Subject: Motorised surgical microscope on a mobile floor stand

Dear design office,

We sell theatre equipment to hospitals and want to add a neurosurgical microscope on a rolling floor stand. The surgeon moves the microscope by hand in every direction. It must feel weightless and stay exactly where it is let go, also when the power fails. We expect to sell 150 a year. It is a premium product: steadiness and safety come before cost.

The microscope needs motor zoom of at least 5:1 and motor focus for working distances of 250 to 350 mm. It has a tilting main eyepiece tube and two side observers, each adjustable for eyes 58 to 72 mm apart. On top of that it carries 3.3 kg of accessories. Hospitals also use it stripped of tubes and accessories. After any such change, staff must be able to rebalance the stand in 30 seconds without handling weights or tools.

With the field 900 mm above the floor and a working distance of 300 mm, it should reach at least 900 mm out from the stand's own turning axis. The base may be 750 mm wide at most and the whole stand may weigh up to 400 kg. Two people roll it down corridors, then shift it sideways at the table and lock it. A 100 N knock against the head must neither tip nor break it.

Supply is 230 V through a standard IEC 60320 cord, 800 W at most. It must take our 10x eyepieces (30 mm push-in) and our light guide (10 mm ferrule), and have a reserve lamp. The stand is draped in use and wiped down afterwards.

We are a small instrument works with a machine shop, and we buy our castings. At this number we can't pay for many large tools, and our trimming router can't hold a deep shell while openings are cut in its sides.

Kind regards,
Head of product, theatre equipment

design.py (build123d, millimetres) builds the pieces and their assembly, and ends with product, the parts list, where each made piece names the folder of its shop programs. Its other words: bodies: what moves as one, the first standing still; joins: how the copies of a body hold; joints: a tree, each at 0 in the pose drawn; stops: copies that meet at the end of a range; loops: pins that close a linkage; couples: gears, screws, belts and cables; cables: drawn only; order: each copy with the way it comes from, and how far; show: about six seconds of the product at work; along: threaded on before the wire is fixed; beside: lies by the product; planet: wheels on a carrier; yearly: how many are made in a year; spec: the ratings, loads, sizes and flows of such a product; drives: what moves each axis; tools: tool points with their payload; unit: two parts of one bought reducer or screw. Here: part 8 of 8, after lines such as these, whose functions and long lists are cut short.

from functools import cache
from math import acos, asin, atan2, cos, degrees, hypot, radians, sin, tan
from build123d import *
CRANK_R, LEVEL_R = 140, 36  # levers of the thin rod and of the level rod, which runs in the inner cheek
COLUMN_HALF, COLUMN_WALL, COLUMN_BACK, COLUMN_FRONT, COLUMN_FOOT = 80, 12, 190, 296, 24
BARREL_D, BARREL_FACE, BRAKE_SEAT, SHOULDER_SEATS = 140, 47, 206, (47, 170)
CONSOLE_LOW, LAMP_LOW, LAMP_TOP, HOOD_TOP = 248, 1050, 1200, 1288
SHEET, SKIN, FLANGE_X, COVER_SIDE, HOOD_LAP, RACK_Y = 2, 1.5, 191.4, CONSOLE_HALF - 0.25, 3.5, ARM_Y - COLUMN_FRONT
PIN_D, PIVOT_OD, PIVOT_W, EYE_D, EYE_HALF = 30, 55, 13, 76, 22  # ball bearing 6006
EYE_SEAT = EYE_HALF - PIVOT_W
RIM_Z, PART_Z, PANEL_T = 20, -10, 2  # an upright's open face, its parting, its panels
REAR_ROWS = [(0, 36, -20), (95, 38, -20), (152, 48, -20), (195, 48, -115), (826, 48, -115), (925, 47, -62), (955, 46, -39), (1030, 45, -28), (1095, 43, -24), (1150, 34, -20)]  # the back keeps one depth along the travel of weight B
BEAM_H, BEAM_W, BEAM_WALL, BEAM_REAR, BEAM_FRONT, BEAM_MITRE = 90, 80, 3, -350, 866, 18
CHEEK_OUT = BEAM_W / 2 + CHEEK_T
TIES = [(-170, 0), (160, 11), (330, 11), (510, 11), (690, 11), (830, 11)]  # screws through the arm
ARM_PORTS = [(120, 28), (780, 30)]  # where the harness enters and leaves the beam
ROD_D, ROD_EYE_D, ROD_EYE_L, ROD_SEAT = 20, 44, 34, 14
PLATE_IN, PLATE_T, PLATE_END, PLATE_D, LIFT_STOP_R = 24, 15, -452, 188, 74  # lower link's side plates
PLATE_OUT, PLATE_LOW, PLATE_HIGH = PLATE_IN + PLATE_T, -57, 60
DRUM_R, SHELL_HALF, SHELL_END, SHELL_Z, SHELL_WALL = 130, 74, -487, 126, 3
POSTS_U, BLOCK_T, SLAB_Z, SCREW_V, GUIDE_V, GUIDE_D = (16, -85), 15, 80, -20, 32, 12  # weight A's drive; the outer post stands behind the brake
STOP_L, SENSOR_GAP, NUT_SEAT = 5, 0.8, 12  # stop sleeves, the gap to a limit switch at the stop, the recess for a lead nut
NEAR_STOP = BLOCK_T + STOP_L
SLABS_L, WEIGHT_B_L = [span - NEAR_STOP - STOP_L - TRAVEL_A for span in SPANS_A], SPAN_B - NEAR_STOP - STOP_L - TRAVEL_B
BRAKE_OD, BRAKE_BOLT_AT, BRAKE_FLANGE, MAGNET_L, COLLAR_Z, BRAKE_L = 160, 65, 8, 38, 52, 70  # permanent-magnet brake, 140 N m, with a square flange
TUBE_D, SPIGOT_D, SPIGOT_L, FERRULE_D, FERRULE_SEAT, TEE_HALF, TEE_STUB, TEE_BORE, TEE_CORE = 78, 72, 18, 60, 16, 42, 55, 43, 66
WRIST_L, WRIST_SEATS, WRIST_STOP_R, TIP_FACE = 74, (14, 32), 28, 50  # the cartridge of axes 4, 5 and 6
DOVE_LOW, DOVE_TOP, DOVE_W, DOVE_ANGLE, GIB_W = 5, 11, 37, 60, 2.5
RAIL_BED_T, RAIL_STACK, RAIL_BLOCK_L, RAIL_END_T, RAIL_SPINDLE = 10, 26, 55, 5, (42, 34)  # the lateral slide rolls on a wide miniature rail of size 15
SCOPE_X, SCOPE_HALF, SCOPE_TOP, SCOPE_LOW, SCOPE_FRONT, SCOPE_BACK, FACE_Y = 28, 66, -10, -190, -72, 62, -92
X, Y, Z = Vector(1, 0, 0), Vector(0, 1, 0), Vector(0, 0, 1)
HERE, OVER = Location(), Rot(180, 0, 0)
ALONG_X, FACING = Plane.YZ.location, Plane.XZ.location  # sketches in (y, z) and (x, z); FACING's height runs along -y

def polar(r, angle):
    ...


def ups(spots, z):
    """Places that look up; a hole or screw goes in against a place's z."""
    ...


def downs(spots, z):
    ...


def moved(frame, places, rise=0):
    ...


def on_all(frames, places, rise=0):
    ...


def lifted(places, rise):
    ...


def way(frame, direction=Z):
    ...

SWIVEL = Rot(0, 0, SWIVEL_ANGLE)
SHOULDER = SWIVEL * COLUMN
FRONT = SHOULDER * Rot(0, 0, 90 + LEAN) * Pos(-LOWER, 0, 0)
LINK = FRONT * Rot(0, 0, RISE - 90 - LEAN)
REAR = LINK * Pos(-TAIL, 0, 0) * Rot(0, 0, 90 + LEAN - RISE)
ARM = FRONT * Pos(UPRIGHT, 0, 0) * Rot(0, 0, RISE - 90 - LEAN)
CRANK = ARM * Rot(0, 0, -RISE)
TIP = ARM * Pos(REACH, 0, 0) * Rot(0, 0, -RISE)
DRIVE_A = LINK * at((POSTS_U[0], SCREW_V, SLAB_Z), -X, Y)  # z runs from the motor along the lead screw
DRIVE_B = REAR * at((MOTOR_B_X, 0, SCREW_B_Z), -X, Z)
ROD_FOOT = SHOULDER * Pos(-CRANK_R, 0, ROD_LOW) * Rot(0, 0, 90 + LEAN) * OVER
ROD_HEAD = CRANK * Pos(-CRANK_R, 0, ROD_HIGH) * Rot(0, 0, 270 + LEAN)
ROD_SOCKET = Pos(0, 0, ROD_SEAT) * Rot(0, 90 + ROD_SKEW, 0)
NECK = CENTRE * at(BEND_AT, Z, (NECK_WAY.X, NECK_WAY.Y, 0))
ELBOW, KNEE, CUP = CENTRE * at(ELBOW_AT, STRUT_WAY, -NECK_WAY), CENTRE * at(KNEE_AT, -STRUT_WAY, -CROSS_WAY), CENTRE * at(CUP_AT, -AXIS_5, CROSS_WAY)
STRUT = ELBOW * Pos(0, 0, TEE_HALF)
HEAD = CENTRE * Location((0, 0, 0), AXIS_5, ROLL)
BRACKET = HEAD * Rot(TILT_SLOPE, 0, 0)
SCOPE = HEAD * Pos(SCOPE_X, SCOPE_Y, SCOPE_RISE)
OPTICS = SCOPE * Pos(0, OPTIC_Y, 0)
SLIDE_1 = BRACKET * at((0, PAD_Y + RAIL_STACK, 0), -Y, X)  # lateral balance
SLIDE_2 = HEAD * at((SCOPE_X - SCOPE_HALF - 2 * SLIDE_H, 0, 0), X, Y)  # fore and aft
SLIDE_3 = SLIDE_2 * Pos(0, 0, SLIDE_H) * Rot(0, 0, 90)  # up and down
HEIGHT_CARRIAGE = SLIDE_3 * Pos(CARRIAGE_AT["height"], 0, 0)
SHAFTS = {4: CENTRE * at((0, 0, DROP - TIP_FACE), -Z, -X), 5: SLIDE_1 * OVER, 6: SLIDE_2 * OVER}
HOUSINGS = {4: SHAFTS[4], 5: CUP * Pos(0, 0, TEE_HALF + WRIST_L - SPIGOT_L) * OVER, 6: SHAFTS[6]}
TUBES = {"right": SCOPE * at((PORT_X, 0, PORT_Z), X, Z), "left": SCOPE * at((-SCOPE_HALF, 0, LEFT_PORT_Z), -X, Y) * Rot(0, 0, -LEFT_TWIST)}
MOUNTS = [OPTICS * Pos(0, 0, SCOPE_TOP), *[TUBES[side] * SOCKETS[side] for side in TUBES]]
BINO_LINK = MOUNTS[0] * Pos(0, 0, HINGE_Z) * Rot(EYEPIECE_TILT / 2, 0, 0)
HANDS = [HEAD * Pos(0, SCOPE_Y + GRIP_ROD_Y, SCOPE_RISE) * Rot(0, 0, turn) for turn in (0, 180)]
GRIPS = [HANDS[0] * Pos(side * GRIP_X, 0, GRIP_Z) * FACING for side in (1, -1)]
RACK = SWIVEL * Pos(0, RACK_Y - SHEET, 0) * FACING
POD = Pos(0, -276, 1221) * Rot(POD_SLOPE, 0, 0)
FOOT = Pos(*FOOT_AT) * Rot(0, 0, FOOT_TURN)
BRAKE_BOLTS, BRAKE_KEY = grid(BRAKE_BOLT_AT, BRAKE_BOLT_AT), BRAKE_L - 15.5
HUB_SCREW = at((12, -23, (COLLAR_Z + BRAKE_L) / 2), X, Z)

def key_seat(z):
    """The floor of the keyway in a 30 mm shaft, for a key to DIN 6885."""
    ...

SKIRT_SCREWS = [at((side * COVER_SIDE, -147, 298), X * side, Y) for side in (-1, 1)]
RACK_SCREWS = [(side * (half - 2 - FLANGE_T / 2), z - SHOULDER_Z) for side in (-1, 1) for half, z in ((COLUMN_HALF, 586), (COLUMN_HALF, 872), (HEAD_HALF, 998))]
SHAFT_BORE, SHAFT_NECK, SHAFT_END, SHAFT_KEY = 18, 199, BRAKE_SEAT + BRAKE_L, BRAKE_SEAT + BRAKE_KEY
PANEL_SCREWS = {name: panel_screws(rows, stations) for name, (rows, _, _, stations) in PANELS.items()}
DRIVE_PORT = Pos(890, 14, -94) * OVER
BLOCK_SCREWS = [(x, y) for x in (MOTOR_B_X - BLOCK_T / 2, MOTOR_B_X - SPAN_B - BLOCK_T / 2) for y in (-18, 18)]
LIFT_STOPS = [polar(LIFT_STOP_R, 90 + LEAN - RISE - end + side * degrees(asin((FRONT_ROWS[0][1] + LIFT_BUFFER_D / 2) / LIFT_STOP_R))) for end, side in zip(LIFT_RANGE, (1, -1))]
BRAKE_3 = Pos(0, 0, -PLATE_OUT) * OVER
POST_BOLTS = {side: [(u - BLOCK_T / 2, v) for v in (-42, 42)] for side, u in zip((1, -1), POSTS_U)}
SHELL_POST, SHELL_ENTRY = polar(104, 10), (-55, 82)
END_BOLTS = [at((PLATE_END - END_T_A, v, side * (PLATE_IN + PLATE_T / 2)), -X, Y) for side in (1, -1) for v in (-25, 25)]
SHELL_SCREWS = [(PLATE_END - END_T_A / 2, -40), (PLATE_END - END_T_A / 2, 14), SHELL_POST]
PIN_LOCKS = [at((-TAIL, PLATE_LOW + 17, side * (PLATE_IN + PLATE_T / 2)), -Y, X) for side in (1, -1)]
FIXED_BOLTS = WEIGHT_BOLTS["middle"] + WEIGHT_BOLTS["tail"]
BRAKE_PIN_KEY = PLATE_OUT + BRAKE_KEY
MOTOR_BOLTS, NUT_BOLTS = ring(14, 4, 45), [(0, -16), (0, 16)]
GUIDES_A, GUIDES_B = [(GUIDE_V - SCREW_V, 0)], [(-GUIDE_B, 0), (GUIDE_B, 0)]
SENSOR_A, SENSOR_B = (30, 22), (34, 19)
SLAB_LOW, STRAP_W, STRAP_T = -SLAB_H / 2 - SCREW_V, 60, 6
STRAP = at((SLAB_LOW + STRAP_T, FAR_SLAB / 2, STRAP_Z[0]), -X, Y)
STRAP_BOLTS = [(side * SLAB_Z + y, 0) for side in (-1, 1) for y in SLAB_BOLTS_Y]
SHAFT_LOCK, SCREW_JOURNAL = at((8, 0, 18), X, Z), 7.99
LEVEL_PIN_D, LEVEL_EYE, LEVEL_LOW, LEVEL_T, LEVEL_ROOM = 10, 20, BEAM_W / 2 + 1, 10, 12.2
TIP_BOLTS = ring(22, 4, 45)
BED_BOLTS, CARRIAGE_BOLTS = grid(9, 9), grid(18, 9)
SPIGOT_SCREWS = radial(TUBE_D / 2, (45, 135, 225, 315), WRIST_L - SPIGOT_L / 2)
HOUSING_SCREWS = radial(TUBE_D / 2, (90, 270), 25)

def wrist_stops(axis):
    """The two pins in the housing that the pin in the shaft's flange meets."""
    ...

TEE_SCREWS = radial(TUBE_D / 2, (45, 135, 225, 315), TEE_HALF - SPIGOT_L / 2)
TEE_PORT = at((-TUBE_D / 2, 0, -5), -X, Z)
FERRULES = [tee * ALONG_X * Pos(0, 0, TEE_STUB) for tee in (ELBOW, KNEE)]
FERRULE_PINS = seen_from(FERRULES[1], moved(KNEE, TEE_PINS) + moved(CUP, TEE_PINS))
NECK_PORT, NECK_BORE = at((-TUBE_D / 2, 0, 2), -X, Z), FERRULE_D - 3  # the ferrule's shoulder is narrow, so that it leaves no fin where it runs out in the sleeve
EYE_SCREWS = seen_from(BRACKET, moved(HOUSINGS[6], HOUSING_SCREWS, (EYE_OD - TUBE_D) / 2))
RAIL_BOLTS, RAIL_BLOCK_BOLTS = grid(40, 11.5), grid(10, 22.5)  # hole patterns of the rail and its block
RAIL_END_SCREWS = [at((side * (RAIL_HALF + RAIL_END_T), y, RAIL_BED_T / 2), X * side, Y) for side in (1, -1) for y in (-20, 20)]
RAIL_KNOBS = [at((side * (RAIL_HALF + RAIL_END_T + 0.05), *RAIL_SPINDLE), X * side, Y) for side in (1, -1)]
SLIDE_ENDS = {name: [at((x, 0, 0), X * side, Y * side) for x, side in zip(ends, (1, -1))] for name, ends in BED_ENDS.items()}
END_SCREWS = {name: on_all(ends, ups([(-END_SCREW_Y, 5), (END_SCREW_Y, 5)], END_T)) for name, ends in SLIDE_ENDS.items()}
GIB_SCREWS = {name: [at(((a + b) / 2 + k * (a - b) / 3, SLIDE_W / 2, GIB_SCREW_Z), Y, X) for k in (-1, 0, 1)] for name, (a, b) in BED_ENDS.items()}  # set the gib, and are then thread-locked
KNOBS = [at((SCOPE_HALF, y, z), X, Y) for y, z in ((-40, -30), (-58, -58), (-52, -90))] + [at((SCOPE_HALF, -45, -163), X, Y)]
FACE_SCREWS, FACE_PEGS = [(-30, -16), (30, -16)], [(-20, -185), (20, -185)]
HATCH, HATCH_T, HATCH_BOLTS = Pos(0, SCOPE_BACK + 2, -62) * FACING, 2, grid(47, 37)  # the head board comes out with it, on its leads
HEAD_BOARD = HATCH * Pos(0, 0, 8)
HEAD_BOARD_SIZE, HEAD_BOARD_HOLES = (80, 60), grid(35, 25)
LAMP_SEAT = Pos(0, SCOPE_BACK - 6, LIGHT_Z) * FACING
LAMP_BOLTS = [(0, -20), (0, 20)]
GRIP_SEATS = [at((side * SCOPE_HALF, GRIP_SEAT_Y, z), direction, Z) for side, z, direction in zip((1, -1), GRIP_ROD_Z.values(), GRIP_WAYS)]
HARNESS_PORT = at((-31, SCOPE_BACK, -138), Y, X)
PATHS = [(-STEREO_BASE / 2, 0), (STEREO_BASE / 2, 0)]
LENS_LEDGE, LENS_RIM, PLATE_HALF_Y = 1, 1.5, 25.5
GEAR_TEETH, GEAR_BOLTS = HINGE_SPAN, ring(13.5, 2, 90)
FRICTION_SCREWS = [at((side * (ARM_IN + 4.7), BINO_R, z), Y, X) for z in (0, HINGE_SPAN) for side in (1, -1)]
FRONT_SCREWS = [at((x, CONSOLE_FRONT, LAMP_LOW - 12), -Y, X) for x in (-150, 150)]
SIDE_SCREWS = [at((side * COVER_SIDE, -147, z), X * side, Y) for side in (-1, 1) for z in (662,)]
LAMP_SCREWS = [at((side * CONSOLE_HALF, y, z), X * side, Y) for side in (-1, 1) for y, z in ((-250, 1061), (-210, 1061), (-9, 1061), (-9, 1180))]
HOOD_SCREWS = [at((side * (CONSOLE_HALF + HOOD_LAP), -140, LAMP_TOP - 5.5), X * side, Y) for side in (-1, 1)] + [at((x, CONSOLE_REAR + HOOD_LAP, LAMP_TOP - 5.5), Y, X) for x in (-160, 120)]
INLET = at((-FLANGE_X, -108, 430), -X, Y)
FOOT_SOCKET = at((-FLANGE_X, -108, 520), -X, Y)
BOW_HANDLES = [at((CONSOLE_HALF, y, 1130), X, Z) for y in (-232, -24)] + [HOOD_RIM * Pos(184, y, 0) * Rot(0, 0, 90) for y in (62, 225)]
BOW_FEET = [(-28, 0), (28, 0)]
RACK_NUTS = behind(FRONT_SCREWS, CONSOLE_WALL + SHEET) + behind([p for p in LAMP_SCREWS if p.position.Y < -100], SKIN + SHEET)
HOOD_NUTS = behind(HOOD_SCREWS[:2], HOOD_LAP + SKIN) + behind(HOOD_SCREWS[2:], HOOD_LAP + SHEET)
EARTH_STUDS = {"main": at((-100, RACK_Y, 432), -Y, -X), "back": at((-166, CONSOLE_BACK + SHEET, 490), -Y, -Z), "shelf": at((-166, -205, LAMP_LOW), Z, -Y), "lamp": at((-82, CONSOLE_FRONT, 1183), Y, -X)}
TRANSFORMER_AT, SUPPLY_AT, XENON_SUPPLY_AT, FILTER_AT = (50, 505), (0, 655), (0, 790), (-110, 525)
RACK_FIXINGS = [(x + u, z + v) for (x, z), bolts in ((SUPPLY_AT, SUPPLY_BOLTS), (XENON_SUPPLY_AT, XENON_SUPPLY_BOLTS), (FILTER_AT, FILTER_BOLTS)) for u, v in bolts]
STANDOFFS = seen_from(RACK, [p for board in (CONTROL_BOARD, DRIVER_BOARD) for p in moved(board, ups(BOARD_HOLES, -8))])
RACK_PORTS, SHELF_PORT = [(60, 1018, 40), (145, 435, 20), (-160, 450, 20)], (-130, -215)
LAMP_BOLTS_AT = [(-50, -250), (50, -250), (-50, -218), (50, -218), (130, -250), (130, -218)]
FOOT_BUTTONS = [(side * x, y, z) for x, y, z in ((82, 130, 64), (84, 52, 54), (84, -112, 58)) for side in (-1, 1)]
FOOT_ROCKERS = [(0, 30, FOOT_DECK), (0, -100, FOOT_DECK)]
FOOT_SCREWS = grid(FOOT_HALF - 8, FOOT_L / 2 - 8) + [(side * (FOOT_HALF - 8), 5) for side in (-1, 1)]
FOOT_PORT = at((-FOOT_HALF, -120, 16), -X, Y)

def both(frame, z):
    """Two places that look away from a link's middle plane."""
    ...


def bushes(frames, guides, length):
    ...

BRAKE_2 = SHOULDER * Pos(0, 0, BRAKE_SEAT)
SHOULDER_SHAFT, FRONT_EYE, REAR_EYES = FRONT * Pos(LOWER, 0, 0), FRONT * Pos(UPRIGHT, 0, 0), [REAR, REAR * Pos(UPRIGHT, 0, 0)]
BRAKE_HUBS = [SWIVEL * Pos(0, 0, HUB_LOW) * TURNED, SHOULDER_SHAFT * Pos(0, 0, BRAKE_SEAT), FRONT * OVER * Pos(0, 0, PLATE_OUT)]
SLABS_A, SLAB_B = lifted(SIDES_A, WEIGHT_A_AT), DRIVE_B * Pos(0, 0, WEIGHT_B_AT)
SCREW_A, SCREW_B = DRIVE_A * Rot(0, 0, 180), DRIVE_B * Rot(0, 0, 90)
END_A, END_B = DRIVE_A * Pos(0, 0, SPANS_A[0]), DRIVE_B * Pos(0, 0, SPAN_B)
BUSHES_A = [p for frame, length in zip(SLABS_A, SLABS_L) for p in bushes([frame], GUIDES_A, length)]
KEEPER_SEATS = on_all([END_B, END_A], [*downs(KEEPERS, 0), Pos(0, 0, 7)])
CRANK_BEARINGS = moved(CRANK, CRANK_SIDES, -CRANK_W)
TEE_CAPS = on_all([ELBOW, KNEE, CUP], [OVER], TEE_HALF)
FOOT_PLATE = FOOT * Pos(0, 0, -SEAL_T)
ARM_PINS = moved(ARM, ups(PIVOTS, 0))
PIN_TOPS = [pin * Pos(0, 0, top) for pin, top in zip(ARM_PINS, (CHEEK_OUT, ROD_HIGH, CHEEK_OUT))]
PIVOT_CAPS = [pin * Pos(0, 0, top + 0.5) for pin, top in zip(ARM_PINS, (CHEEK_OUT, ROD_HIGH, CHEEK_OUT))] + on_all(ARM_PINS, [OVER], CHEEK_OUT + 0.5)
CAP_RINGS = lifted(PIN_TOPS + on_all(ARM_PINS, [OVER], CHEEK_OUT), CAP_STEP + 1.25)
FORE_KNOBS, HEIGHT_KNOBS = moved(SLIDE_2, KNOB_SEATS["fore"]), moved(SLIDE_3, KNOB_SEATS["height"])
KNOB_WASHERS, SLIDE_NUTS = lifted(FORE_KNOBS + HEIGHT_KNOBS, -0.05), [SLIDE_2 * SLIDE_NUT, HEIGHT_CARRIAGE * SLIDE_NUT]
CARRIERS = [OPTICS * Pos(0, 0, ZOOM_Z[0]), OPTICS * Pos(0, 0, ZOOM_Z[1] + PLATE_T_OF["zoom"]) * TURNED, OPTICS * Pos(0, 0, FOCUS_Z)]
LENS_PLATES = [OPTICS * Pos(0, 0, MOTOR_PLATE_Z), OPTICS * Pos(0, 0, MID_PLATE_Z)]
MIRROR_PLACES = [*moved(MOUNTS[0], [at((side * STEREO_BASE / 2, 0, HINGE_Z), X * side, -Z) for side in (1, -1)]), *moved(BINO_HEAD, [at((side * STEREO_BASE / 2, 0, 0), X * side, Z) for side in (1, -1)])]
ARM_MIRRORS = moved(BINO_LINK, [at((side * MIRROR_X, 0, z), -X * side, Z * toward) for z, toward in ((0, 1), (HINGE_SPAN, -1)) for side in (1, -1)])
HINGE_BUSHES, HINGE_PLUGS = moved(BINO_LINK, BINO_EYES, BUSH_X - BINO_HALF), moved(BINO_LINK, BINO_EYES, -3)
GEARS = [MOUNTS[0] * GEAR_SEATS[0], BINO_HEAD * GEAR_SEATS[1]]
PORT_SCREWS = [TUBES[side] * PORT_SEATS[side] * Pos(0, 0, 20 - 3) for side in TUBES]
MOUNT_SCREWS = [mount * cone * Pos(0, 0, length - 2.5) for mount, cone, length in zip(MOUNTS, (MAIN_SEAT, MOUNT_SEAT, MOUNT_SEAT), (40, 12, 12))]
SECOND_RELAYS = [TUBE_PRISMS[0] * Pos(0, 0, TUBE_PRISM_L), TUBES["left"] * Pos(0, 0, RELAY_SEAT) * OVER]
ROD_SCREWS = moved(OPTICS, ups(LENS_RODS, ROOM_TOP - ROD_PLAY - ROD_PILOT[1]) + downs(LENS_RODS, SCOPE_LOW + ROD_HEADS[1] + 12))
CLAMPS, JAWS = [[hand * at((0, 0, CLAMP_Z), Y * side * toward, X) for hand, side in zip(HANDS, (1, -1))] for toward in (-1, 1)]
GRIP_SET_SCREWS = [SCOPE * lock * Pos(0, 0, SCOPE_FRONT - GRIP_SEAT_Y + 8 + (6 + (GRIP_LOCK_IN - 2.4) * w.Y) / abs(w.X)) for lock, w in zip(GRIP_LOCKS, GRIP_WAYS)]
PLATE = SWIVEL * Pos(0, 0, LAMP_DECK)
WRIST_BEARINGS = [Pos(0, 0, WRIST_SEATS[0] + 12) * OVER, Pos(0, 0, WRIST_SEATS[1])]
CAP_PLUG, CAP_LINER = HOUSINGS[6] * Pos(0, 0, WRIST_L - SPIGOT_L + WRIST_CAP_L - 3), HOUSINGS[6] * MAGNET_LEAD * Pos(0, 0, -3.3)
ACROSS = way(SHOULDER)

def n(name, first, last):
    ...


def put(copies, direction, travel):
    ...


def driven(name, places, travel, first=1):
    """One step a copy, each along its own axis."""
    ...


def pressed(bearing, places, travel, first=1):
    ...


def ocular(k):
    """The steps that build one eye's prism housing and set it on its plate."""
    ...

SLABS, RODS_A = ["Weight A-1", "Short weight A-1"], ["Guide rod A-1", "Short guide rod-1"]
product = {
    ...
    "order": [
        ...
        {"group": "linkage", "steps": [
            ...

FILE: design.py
            {"group": "outer link plate", "steps": [
                {"put": ["Outer link plate-1"]}, *pressed("Pivot bearing", [both(LINK, PLATE_IN)[1]], -40, 4), put(["Rod post-2"], -ACROSS, 30),
                *driven("Rod post screw", moved(LINK, ups(POST_BOLTS[-1], -PLATE_IN)), 27, 3), *driven("Shell post", [LINK * Pos(*SHELL_POST, 0) * OVER], 20, 2),
                *driven("Shell post screw", moved(LINK, ups([SHELL_POST], -PLATE_IN)), 27, 2),
            ]},
            put(["@outer link plate"], -ACROSS, 70), *driven("Fixed weight screw", moved(LINK, downs(FIXED_BOLTS, -PLATE_OUT)), 32, 5),
            *driven("Lift stop screw", moved(LINK, downs(LIFT_STOPS, -PLATE_OUT)), 27, 3), *driven("Key", [FRONT * OVER * key_seat(BRAKE_PIN_KEY)], 10, 2),
            put(["Lift brake-1", "Lift brake rotor-1"], way(LINK * BRAKE_3), 75), *driven("Lift brake screw", moved(LINK * BRAKE_3, ups(BRAKE_BOLTS, BRAKE_FLANGE)), 22), *driven("Hub screw", [BRAKE_HUBS[2] * HUB_SCREW], 50, 3),
            {"group": "rear upright", "steps": [
                {"put": ["Rear upright-1"]}, *pressed("Pivot bearing", lifted(REAR_EYES, EYE_SEAT), 40, 5), *driven("Pivot spacer", on_all(REAR_EYES, [OVER], -EYE_SEAT), 40, 2),
                *pressed("Pivot bearing", on_all(REAR_EYES, [OVER], EYE_SEAT), 40, 7), *driven("Cable liner", [REAR * DRIVE_PORT * Pos(0, 0, -18)], 20, 3),
                {"group": "drive B", "steps": [
                    {"put": ["Motor block-1"]}, put(["Weight motor-2", "Weight motor shaft-2"], -way(DRIVE_B), 30), *driven("Weight motor screw", moved(DRIVE_B, ups(MOTOR_BOLTS, BLOCK_T)), 22, 5),
                    *driven("Limit switch", [DRIVE_B * Pos(*SENSOR_B, NEAR_STOP - SENSOR_GAP)], 30, 2), *driven("Limit switch nut", [DRIVE_B * Pos(*SENSOR_B, BLOCK_T)], 15, 2),
                    *driven("Guide rod B", moved(DRIVE_B, ups(GUIDES_B, 5.5)), 15), put(n("Stop sleeve", 1, 2), way(DRIVE_B), 610),
                    {"group": "weight B", "steps": [
                        {"put": ["Weight B-1"]}, *driven("Guide bush", bushes([SLAB_B], GUIDES_B, WEIGHT_B_L), 25), put(["Lead screw B-1", "Lead nut B-1"], -way(DRIVE_B), 480),
                        *driven("Lead nut screw", moved(SLAB_B, downs(NUT_BOLTS, NUT_SEAT - 8)), 18),
                    ]},
                    put(["@weight B"], way(DRIVE_B), 610), *driven("Coupling screw", [SCREW_B * SHAFT_LOCK], 7), put(n("Stop sleeve", 3, 4), way(DRIVE_B), 20),
                    {"group": "end block", "steps": [
                        {"put": ["End block-1"]}, *pressed("Screw bearing", [END_B], -15), *driven("Limit switch", [END_B * Pos(*SENSOR_B, SENSOR_GAP - STOP_L) * OVER], 30, 3),
                        *driven("Limit switch nut", [END_B * Pos(*SENSOR_B, 0) * OVER], 15, 3), *driven("Keeper washer", KEEPER_SEATS[:2], 5), *driven("Keeper screw", KEEPER_SEATS[:2], 10),
                    ]},
                    put(["@end block"], way(DRIVE_B), 20), *driven("Keeper washer", KEEPER_SEATS[2:3], 12, 3), *driven("Keeper screw", KEEPER_SEATS[2:3], 20, 3),
                ]},
                put(["@drive B"], ACROSS, 140), *driven("Drive block screw", moved(REAR, downs(BLOCK_SCREWS, REAR_ROWS[3][2])), 18), put(["Rear panel-1"], ACROSS, 20),
                put(["Weight panel-1"], ACROSS, 20), *driven("Panel screw", moved(REAR, ups(PANEL_SCREWS["rear"] + PANEL_SCREWS["weight"], RIM_Z + PANEL_T)), 12, 11),
            ]},
            put(["@rear upright"], way(REAR, X), 120), put(n("Thrust washer", 3, 4), way(LINK, (*polar(1, 130), 0)), 140), put(["Link pin-1"], -ACROSS, 90),
            *driven("Link pin screw", moved(LINK, PIN_LOCKS, -9), 48), put(RODS_A, way(DRIVE_A), 15), put(n("Stop sleeve", 5, 6), way(DRIVE_A), 580),
            {"group": "weight A", "steps": [
                {"put": SLABS}, *driven("Guide bush", BUSHES_A, 25, 5), *driven("Weight strap", [SLABS_A[0] * STRAP], 15),
                *driven("Strap screw", moved(SLABS_A[0] * STRAP, ups(STRAP_BOLTS, STRAP_T)), 18), put(["Lead screw A-1", "Lead nut A-1"], -way(DRIVE_A), 560),
                *driven("Lead nut screw", moved(SLABS_A[0], downs(NUT_BOLTS, NUT_SEAT - 8)), 18, 3),
            ]},
            put(["@weight A"], way(DRIVE_A), 480), *driven("Coupling screw", [SCREW_A * SHAFT_LOCK], 7, 2), put(n("Stop sleeve", 7, 8), way(DRIVE_A), 20),
            {"group": "end plate", "steps": [
                {"put": ["End plate-1"]}, *pressed("Screw bearing", [END_A], -15, 2), *driven("Limit switch", [END_A * Pos(*SENSOR_A, SENSOR_GAP - STOP_L) * OVER], 30, 4),
                *driven("Limit switch nut", [END_A * Pos(*SENSOR_A, 0) * OVER], 15, 4), *driven("Keeper washer", KEEPER_SEATS[3:5], 5, 4), *driven("Keeper screw", KEEPER_SEATS[3:5], 10, 4),
            ]},
            put(["@end plate"], way(DRIVE_A), 20), *driven("End plate screw", moved(LINK, END_BOLTS), 37), *driven("Keeper washer", KEEPER_SEATS[5:], 16, 6), *driven("Keeper screw", KEEPER_SEATS[5:], 24, 6),
            put(["Inner link shell-1"], ACROSS, 130),
            *driven("Shell screw", moved(LINK, ups(SHELL_SCREWS, SHELL_Z)), 14),
        ]},
        put(["@linkage"], -ACROSS, 270), *driven("Shoulder nut", [SHOULDER * Pos(0, 0, SHOULDER_SEATS[1] + 16)], 120), *driven("Key", [SHOULDER_SHAFT * key_seat(SHAFT_KEY)], 10, 3),
        put(["Flanged brake-2", "Flanged brake rotor-2"], way(BRAKE_2), 95), *driven("Flanged brake screw", moved(BRAKE_2, ups(BRAKE_BOLTS, BRAKE_FLANGE)), 22, 5), *driven("Hub screw", [BRAKE_HUBS[1] * HUB_SCREW], 50, 2),
        put(["Beam-1"], way(FRONT, X), 100), *driven("Pivot spacer", both(ARM_PINS[0], EYE_HALF) + both(ARM_PINS[1], EYE_HALF), 25, 4),
        {"group": "tip", "steps": [
            {"put": ["Tip housing-1"]}, *pressed("Pivot bearing", both(TIP, EYE_SEAT)[:1], 40, 9), *driven("Pivot spacer", [TIP * OVER * Pos(0, 0, -EYE_SEAT)], 55, 8),
            *pressed("Pivot bearing", both(TIP, EYE_SEAT)[1:], 40, 10), *driven("Level pin", [TIP * Pos(0, LEVEL_R, LEVEL_LOW + LEVEL_T - 30)], 32),
        ]},
        put(["@tip"], way(ARM, X), 100), *driven("Pivot spacer", both(ARM_PINS[2], EYE_HALF), 25, 9), *driven("Tie sleeve", moved(ARM, ups(TIES, -BEAM_W / 2)), 90),
        {"group": "level rod", "steps": [
            {"put": ["Level rod-1"]}, put(n("Level needle bearing", 1, 2), ACROSS, 20),
        ]},
        put(["@level rod"], ACROSS, 20), put(["Inner cheek-1"], ACROSS, 20), put(["Slope stop pin-1"], ACROSS, 20), put(["Slope buffer-1"], ACROSS, 20),
        put(["Outer cheek-1"], -ACROSS, 20), *driven("Cable liner", moved(ARM, downs(ARM_PORTS, 12 - CHEEK_OUT)), 20, 4),
        *driven("Tie screw", moved(ARM, downs(TIES, 3 - CHEEK_OUT)), 102), *driven("Arm pin", ARM_PINS[::2], -120), *driven("Main pin", [ARM_PINS[1]], -140),
        *driven("Thrust washer", [ARM * Pos(0, 0, CHEEK_OUT)], 25, 5),
        {"group": "crank", "steps": [
            {"put": ["Crank-1"]}, *pressed("Crank bearing", CRANK_BEARINGS[:1], 15), put(["Thrust washer-6"], ACROSS, 15), *pressed("Crank bearing", CRANK_BEARINGS[1:], 15, 2),
            *driven("Level pin", [CRANK * Pos(0, LEVEL_R, LEVEL_LOW)], -20, 2),
        ]},
        put(["@crank"], ACROSS, 50), *driven("Pin washer", PIN_TOPS, 15), *driven("Pin screw", lifted(PIN_TOPS, 8), 22),
        {"group": "thin rod", "steps": [
            {"put": ["Thin rod-1"]}, put(["Rod eye-1"], -way(ROD_FOOT * ROD_SOCKET), 20), put(["Rod eye-2"], way(ROD_FOOT * ROD_SOCKET), 20),
            *driven("Rod bush", lifted([ROD_FOOT, ROD_HEAD], 0.4), -30),
        ]},
        put(["@thin rod"], way(SHOULDER, -X), 60), *driven("Rod screw", [ROD_FOOT, ROD_HEAD], 55), *driven("Rod screw nut", [SHOULDER * Pos(-CRANK_R, 0, BARREL_FACE)], 10),
        {"group": "foot cap", "steps": [
            {"put": ["Rod cap-1"]}, *driven("Rod cap ring", [ROD_FOOT * Pos(0, 0, ROD_EYE_L - 4.25)], -6),
        ]},
        put(["@foot cap"], way(ROD_FOOT), 12),
        {"group": "head cap", "steps": [
            {"put": ["Rod cap-2"]}, *driven("Rod cap ring", [ROD_HEAD * Pos(0, 0, ROD_EYE_L - 4.25)], -6, 2),
        ]},
        put(["@head cap"], way(ROD_HEAD), 12), *driven("Cap ring", CAP_RINGS, 8), *driven("Pivot cap", PIVOT_CAPS, 15), put(["Wrist shaft-1"], way(SHAFTS[4]), 20),
        *driven("Wrist pin", [SHAFTS[4] * Pos(WRIST_STOP_R, 0, 1)], 14), *driven("Tip screw", moved(SHAFTS[4], ups(TIP_BOLTS, 9)), 22),
        {"group": "housing 4", "steps": [
            {"put": ["Wrist housing-1"]}, *driven("Wrist stop pin", moved(HOUSINGS[4], downs(wrist_stops(4), WRIST_SEATS[0] + 11.5)), 28),
            *pressed("Wrist bearing", moved(HOUSINGS[4], WRIST_BEARINGS[:1]), 45), put(["Wrist spacer-1"], way(SHAFTS[4]), 50), *pressed("Wrist bearing", moved(HOUSINGS[4], WRIST_BEARINGS[1:]), 45, 2),
        ]},
        put(["@housing 4"], way(SHAFTS[4]), 90), put(["Wrist armature-1", "Wrist brake-1"], way(SHAFTS[4]), 45), put(n("Wrist brake screw", 1, 4), way(SHAFTS[4]), 12), put(["Tab washer-1"], way(SHAFTS[4]), 15), put(["Wrist nut-1"], way(SHAFTS[4]), 15),
        {"group": "support arm", "steps": [
            {"put": ["Neck-1"]}, *driven("Ferrule", [FERRULES[0]], -20), put(["Tee-1"], -way(FERRULES[0]), 20), *driven("Strut", [STRUT], 25),
            {"group": "knee", "steps": [
                {"put": ["Tee-2"]}, *driven("Ferrule", [FERRULES[1]], 20, 2), put(["Tee-3"], way(FERRULES[1]), 20),
            ]},
            put(["@knee"], way(STRUT), 25), *driven("Ferrule pin", on_all(FERRULES, FERRULE_PINS, -12.3), 14), *driven("Strut screw", on_all([ELBOW, KNEE], TEE_SCREWS), 10),
            *[step for k, cap in enumerate(TEE_CAPS, 1) for step in (
                {"group": f"tee cap {k}", "steps": [{"put": [f"Tee cap-{k}"]}, put([f"Tee cap ring-{k}"], way(cap), -6)]}, put([f"@tee cap {k}"], way(cap), 12))],
            *driven("Cable liner", [NECK * NECK_PORT * Pos(0, 0, -11)], 20, 6),
            *driven("Tee grommet", [KNEE * TEE_PORT * Pos(0, 0, -8)], 15), *driven("Tee plug", on_all([ELBOW, CUP], [TEE_PORT], -7), 15),
        ]},
        put(["@support arm"], -Z, 35), *driven("Spigot screw", moved(HOUSINGS[4], SPIGOT_SCREWS), 18), *driven("Blanking screw", moved(HOUSINGS[4], HOUSING_SCREWS), 10),
        {"group": "head", "steps": [
            {"put": ["Wrist shaft-2"]}, *driven("Wrist pin", [SHAFTS[5] * Pos(WRIST_STOP_R, 0, 1)], 14, 2),
            {"group": "housing 5", "steps": [
                {"put": ["Wrist housing-2"]}, *driven("Wrist stop pin", moved(HOUSINGS[5], downs(wrist_stops(5), WRIST_SEATS[0] + 11.5)), 28, 3),
                *pressed("Wrist bearing", moved(HOUSINGS[5], WRIST_BEARINGS[:1]), 45, 3), put(["Wrist spacer-2"], way(SHAFTS[5]), 50), *pressed("Wrist bearing", moved(HOUSINGS[5], WRIST_BEARINGS[1:]), 45, 4),
            ]},
            put(["@housing 5"], way(SHAFTS[5]), 90), put(["Wrist armature-2", "Wrist brake-2"], way(SHAFTS[5]), 45), put(n("Wrist brake screw", 5, 8), way(SHAFTS[5]), 12), put(["Tab washer-2"], way(SHAFTS[5]), 15), put(["Wrist nut-2"], way(SHAFTS[5]), 15),
            put(["Rail bed-1"], way(SLIDE_1), 15), *driven("Rail bed screw", moved(SLIDE_1, ups(BED_BOLTS, RAIL_BED_T)), 18), put(["Balance rail-1", "Balance rail block-1"], way(SLIDE_1), 15),
            *driven("Rail screw", moved(SLIDE_1, ups(RAIL_BOLTS, 0)), 20), put(["Rail end plate-1"], way(SLIDE_1, X), 8), put(["Rail end plate-2"], way(SLIDE_1, -X), 8),
            *driven("Rail end screw", moved(SLIDE_1, RAIL_END_SCREWS), 14),
            {"group": "bracket", "steps": [
                {"put": ["Bracket-1"]}, put(["Lateral spindle nut-1"], way(SLIDE_1, X), 20),
            ]},
            put(["@bracket"], way(SLIDE_1), 15), *driven("Rail block screw", moved(SLIDE_1, ups(RAIL_BLOCK_BOLTS, 0)), 22), put(["Lateral spindle-1"], way(SLIDE_1, X), 155),
            *driven("Lateral knob washer", moved(SLIDE_1, RAIL_KNOBS, -0.05), 16), *driven("Lateral balance knob", moved(SLIDE_1, RAIL_KNOBS), 16),
            {"group": "tilt unit", "steps": [
                {"put": ["Wrist shaft-3"]}, *driven("Wrist pin", [SHAFTS[6] * Pos(WRIST_STOP_R, 0, 1)], 14, 3),
                {"group": "housing 6", "steps": [
                    {"put": ["Wrist housing-3"]}, *driven("Wrist stop pin", moved(HOUSINGS[6], downs(wrist_stops(6), WRIST_SEATS[0] + 11.5)), 28, 5),
                    *pressed("Wrist bearing", moved(HOUSINGS[6], WRIST_BEARINGS[:1]), 45, 5), put(["Wrist spacer-3"], way(SHAFTS[6]), 50), *pressed("Wrist bearing", moved(HOUSINGS[6], WRIST_BEARINGS[1:]), 45, 6),
                ]},
                put(["@housing 6"], way(SHAFTS[6]), 90), put(["Wrist armature-3", "Wrist brake-3"], way(SHAFTS[6]), 45), put(n("Wrist brake screw", 9, 12), way(SHAFTS[6]), 12), put(["Tab washer-3"], way(SHAFTS[6]), 15), put(["Wrist nut-3"], way(SHAFTS[6]), 15),
                put(["Slide bed-1"], way(SLIDE_2), 15), *driven("Slide bed screw", moved(SLIDE_2, ups(BED_BOLTS, DOVE_LOW)), 12),
                {"group": "cross slide", "steps": [
                    {"put": ["Slide carriage-1"]}, put(["Slide spindle nut-1"], way(SLIDE_2, X), 20), put(["Long slide bed-1"], way(SLIDE_3), 15), *driven("Slide bed screw", moved(SLIDE_3, ups(BED_BOLTS, DOVE_LOW)), 12, 5),
                ]},
                put(["@cross slide"], way(SLIDE_2, X), 75), put(["Gib-1"], way(SLIDE_2, X), 80), *driven("Slide end plate", moved(SLIDE_2, SLIDE_ENDS["fore"]), 8),
                *driven("Slide end screw", moved(SLIDE_2, END_SCREWS["fore"]), 10), *driven("Gib screw", moved(SLIDE_2, GIB_SCREWS["fore"]), 12), *driven("Balance spindle", FORE_KNOBS[:1], 105),
                *driven("Knob washer", KNOB_WASHERS[:2], 14), *driven("Balance knob", FORE_KNOBS, 14),
            ]},
            put(["@tilt unit"], -way(SHAFTS[6]), 75), *driven("Eye screw", moved(BRACKET, EYE_SCREWS), 18), *driven("Wrist cap", [HOUSINGS[6] * Pos(0, 0, WRIST_L - SPIGOT_L)], 32),
            *driven("Wrist cap liner", [CAP_LINER], 8), *driven("Wrist cap plug", [CAP_PLUG], 8), *driven("Spigot screw", moved(HOUSINGS[6], SPIGOT_SCREWS), 18, 5),
        ]},
        put(["@head"], -way(SHAFTS[5]), 35), *driven("Spigot screw", moved(HOUSINGS[5], SPIGOT_SCREWS), 18, 9), *driven("Blanking screw", moved(HOUSINGS[5], HOUSING_SCREWS), 10, 3),
        {"group": "microscope body", "steps": [
            {"put": ["Microscope body-1"]}, put(["Slide carriage-2"], -way(SLIDE_3), 15), put(["Slide spindle nut-2"], way(SLIDE_3, X), 20), *driven("Carriage screw", moved(HEIGHT_CARRIAGE, downs(CARRIAGE_BOLTS, DOVE_LOW)), 22),
            *driven("Cable liner", [SCOPE * HARNESS_PORT * Pos(0, 0, -8)], 20, 7), put(["Illuminator-1"], way(SCOPE, -Y), 150),
            *driven("Illuminator screw", moved(SCOPE * LAMP_SEAT, downs(LAMP_BOLTS, -6)), 14),
            {"group": "optics", "steps": [
                {"put": n("Lens rod", 1, 2)},
                {"group": "middle plate", "steps": [
                    {"put": ["Middle plate-1"]}, *driven("Zoom entry lens", moved(LENS_PLATES[1], ups(PATHS, LENS_LEDGE)), 10),
                ]},
                put(["@middle plate"], -way(OPTICS), 50), put(["Focus stop-2"], -way(OPTICS), 45),
                {"group": "focus group", "steps": [
                    {"put": ["Focus carrier-1"]}, *driven("Focus lens", [CARRIERS[2] * Pos(0, 0, LENS_LEDGE)], 15),
                ]},
                put(["@focus group"], -way(OPTICS), 30), put(["Focus stop-1"], -way(OPTICS), 10),
                {"group": "lower zoom", "steps": [
                    {"put": ["Zoom carrier-1"]}, *driven("Lower zoom lens", moved(CARRIERS[1], ups(PATHS, LENS_LEDGE)), 14),
                ]},
                put(["@lower zoom"], way(OPTICS), 110), put(["Zoom carrier-2"], way(OPTICS), 85), *driven("Upper zoom lens", moved(CARRIERS[0], ups(PATHS, LENS_LEDGE)), 14),
                put(["Motor plate-1"], way(OPTICS), 55), *driven("Zoom exit lens", moved(LENS_PLATES[0], ups(PATHS, LENS_LEDGE)), 10), put(["Beam splitter-1"], way(OPTICS), 50),
                put(["Right port lens-1", "Left port lens-1"], way(OPTICS, Y), 10), put(["Right port prism-1", "Left port prism-1"], way(OPTICS, Y), 20),
                put(["Lens motor-1", "Lens screw-1"], way(OPTICS), 120), put(["Lens motor-2", "Lens screw-2"], way(OPTICS), 120), put(["Lens motor-3", "Lens screw-3"], way(OPTICS), 120),
            ]},
            put(["@optics"], way(SCOPE, -Y), 90), *driven("Lens rod screw", ROD_SCREWS, 30),
            {"group": "board hatch", "steps": [
                {"put": ["Board hatch-1"]}, put(n("Standoff", 9, 12), way(SCOPE, Y), 12), put(["Head board-1"], way(SCOPE, -Y), 10), *driven("Head board screw", moved(SCOPE * HEAD_BOARD, ups(HEAD_BOARD_HOLES, 1.6)), 8),
            ]},
            put(["@board hatch"], way(SCOPE, Y), 25), *driven("Hatch screw", moved(SCOPE * HATCH, downs(HATCH_BOLTS, 0)), 10),
            {"group": "objective", "steps": [
                {"put": ["Objective cell-1"]}, *driven("Objective lens", [OPTICS * Pos(0, 0, SCOPE_LOW - 3)], 16),
            ]},
            put(["@objective"], -way(OPTICS), 15), put(["Knob encoder-1", "Knob encoder shaft-1"], way(SCOPE, X), 20), put(["Knob encoder-2", "Knob encoder shaft-2"], way(SCOPE, X), 20),
            put(["Knob encoder-3", "Knob encoder shaft-3"], way(SCOPE, X), 20), put(["Knob encoder-4", "Knob encoder shaft-4"], way(SCOPE, X), 20), *driven("Small knob", moved(SCOPE, KNOBS[:3]), 15),
            *driven("Focus knob", [SCOPE * KNOBS[3]], 15),
        ]},
        put(["@microscope body"], way(SLIDE_3, -X), 70), put(["Long gib-1"], way(SLIDE_3, X), 110), *driven("Slide end plate", moved(SLIDE_3, SLIDE_ENDS["height"]), 8, 3),
        *driven("Slide end screw", moved(SLIDE_3, END_SCREWS["height"]), 10, 5), *driven("Gib screw", moved(SLIDE_3, GIB_SCREWS["height"]), 12, 4), *driven("Long balance spindle", HEIGHT_KNOBS[:1], 130),
        *driven("Knob washer", KNOB_WASHERS[2:], 14, 3), *driven("Long balance knob", HEIGHT_KNOBS[:1], 14), *driven("Balance collar", HEIGHT_KNOBS[1:], 14),
        *[step for k, side in enumerate(("Right", "Left"), 1) for step in (
            {"group": f"{side} grip", "steps": [
                {"put": [f"Grip clamp-{k}"]}, put([f"{side} grip rod-1"], way(JAWS[k - 1]), 10), put([f"Grip bow-{k}"], way(JAWS[k - 1]), 10), put([f"Grip clamp jaw-{k}"], way(JAWS[k - 1]), 10),
                put([f"Clamp lever-{k}"], way(JAWS[k - 1]), 30), put([f"Clamp knob-{k}"], way(HEAD), 12), put([f"Bow washer-{k}"], way(HEAD), 5), put([f"Bow screw-{k}"], way(HEAD), 10),
                put([f"Grip-{k}"], way(HANDS[k - 1], X), 46), put(n("Grip pin", 2 * k - 1, 2 * k), -way(HEAD), 27), put([f"Grip keypad-{k}", *n("Grip rocker", 3 * k - 2, 3 * k)], way(GRIPS[k - 1]), 10),
            ]},
            put([f"@{side} grip"], way(SCOPE * GRIP_SEATS[k - 1]), 20))],
        *driven("Grip set screw", GRIP_SET_SCREWS, 12), put(["Microscope face-1"], way(SCOPE, -Y), 12), *driven("Face screw", moved(SCOPE * FACING, ups(FACE_SCREWS, -FACE_Y)), 27),
        *[step for k, side in enumerate(("Right", "Left"), 1) for step in (
            {"group": f"{side} side tube", "steps": [
                {"put": [f"{side} side tube-1"]}, put([f"{side} tube prism-1"], way(MOUNTS[k]), 100), put([f"{side} relay lens-1"], way(SECOND_RELAYS[k - 1]), 100), put([f"Pupil splitter-{k}"], way(MOUNTS[k]), 30),
            ]},
            put([f"@{side} side tube"], way(TUBES[side.lower()]), 20), put([f"Port screw-{k}"], way(PORT_SCREWS[k - 1]), 22),
            {"group": f"{side} binocular", "steps": [
                {"put": [f"Straight binocular base-{k}"]}, put(n("Tube lens", 2 * k - 1, 2 * k), -way(MOUNTS[k]), 10), *ocular(2 * k + 1), *ocular(2 * k + 2),
            ]},
            put([f"@{side} binocular"], way(MOUNTS[k]), 15), put([f"Socket screw-{k}"], way(MOUNT_SCREWS[k]), 14))],
        {"group": "main binocular", "steps": [
            {"put": ["Binocular base-1"]}, put(n("Main tube objective", 1, 2), -way(MOUNTS[0]), 10), *driven("Inner mirror", MIRROR_PLACES[:2], 25), *driven("Tilt gear", GEARS[:1], 30), *driven("Tilt gear screw", moved(GEARS[0], ups(GEAR_BOLTS, 0)), 10),
            put(["Binocular body-1"], way(BINO_LINK), 45), put(n("Main tube lens", 1, 2), way(BINO_LINK), 35), put(n("Lens plug", 1, 2), way(BINO_LINK), 6),
            {"group": "binocular head", "steps": [
                {"put": ["Binocular head-1"]}, *driven("Inner mirror", MIRROR_PLACES[2:], 25, 3), *driven("Tilt gear", GEARS[1:], 30, 2), *driven("Tilt gear screw", moved(GEARS[1], ups(GEAR_BOLTS, 0)), 10, 3),
                *ocular(1), *ocular(2),
            ]},
            put(["@binocular head"], way(BINO_LINK), 45), *driven("Hinge bush", HINGE_BUSHES, 38), *driven("Outer mirror", ARM_MIRRORS, -20), *driven("Hinge plug", HINGE_PLUGS, 5),
            *driven("Friction screw", moved(BINO_LINK, FRICTION_SCREWS), 12),
        ]},
        put(["@main binocular"], way(MOUNTS[0]), 15), *driven("Mount screw", MOUNT_SCREWS[:1], 42),
        {"group": "rack", "steps": [
            {"put": ["Rack-1"]}, put(n("Standoff", 1, 8), -way(RACK), 12), *driven("Clinch nut", moved(SWIVEL, RACK_NUTS), 5, 11), *driven("Earth stud", [SWIVEL * EARTH_STUDS["main"]], -14, 2),
            *driven("Earth terminal", [SWIVEL * EARTH_STUDS["main"] * Pos(0, 0, SHEET)], 14, 2),
            *driven("Earth terminal", [SWIVEL * EARTH_STUDS["main"] * Pos(0, 0, SHEET + 1.6) * Rot(0, 0, -90)], 14, 3),
            *driven("Earth nut", [SWIVEL * EARTH_STUDS["main"] * Pos(0, 0, SHEET + 3.2)], 14, 2), *driven("Earth stud", [SWIVEL * EARTH_STUDS["shelf"]], -14, 3),
            *driven("Earth terminal", [SWIVEL * EARTH_STUDS["shelf"] * Pos(0, 0, SHEET)], 14, 4), *driven("Earth nut", [SWIVEL * EARTH_STUDS["shelf"] * Pos(0, 0, SHEET + 1.6)], 14, 3),
            *driven("Large grommet", [RACK * Pos(*RACK_PORTS[0][:2], 0)], 10), *driven("Small grommet", [RACK * Pos(x, z, 0) for x, z, _ in RACK_PORTS[1:]], 10),
            *driven("Shelf grommet", [PLATE * Pos(*SHELF_PORT, 0)], 10), put(["Power supply-1"], way(RACK), 20), put(["Xenon supply-1"], way(RACK), 20), put(["Mains filter-1"], way(RACK), 20),
            *driven("Unit screw", moved(RACK, downs(RACK_FIXINGS, -SHEET)), 10), put(["Transformer-1"], way(RACK), 20), *driven("Transformer screw", [RACK * Pos(*TRANSFORMER_AT, -SHEET) * OVER], 22),
            put(["Control board-1"], way(RACK), 20), put(["Driver board-1"], way(RACK), 20), *driven("Board screw", moved(RACK, STANDOFFS, 9.6), 8),
            put(["Xenon lamp-1", "Lamp fan-1", "Lamp door-1", *n("Door hinge", 1, 2), "Door latch-1"], Z, 20), put(["Halogen lamp-1"], Z, 20),
            *driven("Unit screw", moved(SWIVEL, downs(LAMP_BOLTS_AT, LAMP_LOW)), 40, 11),
        ]},
        put(["@rack"], way(RACK), 30), *driven("Rack screw", moved(SHOULDER, ups(RACK_SCREWS, COLUMN_FRONT + SHEET)), 14),

        {"group": "lamp housing", "steps": [
            {"put": ["Lamp housing-1"]}, *driven("Hood nut", moved(SWIVEL, HOOD_NUTS[:2]), 5, 3), *driven("Earth stud", [SWIVEL * EARTH_STUDS["lamp"]], -14, 4),
            *driven("Earth terminal", [SWIVEL * EARTH_STUDS["lamp"] * Pos(0, 0, SKIN)], 14, 5), *driven("Earth nut", [SWIVEL * EARTH_STUDS["lamp"] * Pos(0, 0, SKIN + 1.6)], 14, 4),
            *driven("Bow handle", moved(SWIVEL, BOW_HANDLES[:2]), 10, 2), *driven("Bow handle screw", on_all(moved(SWIVEL, BOW_HANDLES[:2]), downs(BOW_FEET, -SKIN)), 10, 3),
        ]},
        put(["@lamp housing"], way(RACK), 300), *driven("Lamp housing screw", moved(SWIVEL, LAMP_SCREWS), 8),
        {"group": "hood", "steps": [
            {"put": ["Hood-1"]}, *driven("Bow handle", moved(SWIVEL, BOW_HANDLES[2:]), 10, 4), *driven("Bow handle screw", on_all(moved(SWIVEL, BOW_HANDLES[2:]), downs(BOW_FEET, -3)), 10, 7),
            put(["Keypad-1", *n("Panel key", 1, 10)], way(SWIVEL * POD), 10),
        ]},
        put(["@hood"], Z, 30), *driven("Hood screw", moved(SWIVEL, HOOD_SCREWS), 10), put(["Console cover-1"], way(RACK), 160), *driven("Mains plug", [SWIVEL * INLET], 25),
        *driven("Foot panel plug", [SWIVEL * FOOT_SOCKET], 15), *driven("Console screw", moved(SWIVEL, FRONT_SCREWS + SIDE_SCREWS + SKIRT_SCREWS), 10), put(["Outer link shell-1"], -ACROSS, 130),
        *driven("Shell screw", moved(LINK, downs(SHELL_SCREWS, -SHELL_Z)), 14, 4), put(["Lift lock-1"], -ACROSS, 110),
        {"group": "foot panel", "steps": [
            {"put": ["Foot panel housing-1"]}, *driven("Foot button", moved(FOOT, [Pos(*p) for p in FOOT_BUTTONS]), 25), *driven("Foot rocker", moved(FOOT, [Pos(*p) for p in FOOT_ROCKERS]), 25),
            *driven("Foot panel grommet", [FOOT * FOOT_PORT], 12),
            {"group": "foot plate", "steps": [
                {"put": ["Foot panel plate-1"]}, put(["Foot panel terminals-1"], Z, 15), put(["Foot panel seal-1"], Z, 15), put(n("Foot panel sealing washer", 1, 6), Z, 10), put(n("Foot panel sole", 1, 4), -Z, 10),
            ]},
            put(["@foot plate"], -Z, 20), *driven("Foot panel screw", moved(FOOT_PLATE, downs(FOOT_SCREWS, 0)), 12),
        ]},
        put(["@foot panel"], Z, 20),
    ],
    "show": [
        {"move": {"reach": -30, "lift": 12, "swivel": 40}, "seconds": 1.5},
        {"move": {"lift": -8, "rotation": 45, "lateral tilt": 20}, "seconds": 1.2},
        {"move": {"front tilt": 40, "focus motor": 2500, "upper zoom motor": -7900, "lower zoom motor": -3300}, "seconds": 1},
        {"move": {"weight A": 90, "weight B": 120, "front tilt": -20, "lateral tilt": -15, "rotation": -30}, "seconds": 1},
        {"move": {"reach": 8, "lift": 0, "swivel": 0, "rotation": 0, "lateral tilt": 0, "front tilt": 0}, "seconds": 1.5},
    ],
    "spec": {"grams": 313000, "volts": 230, "watts": 800},
}
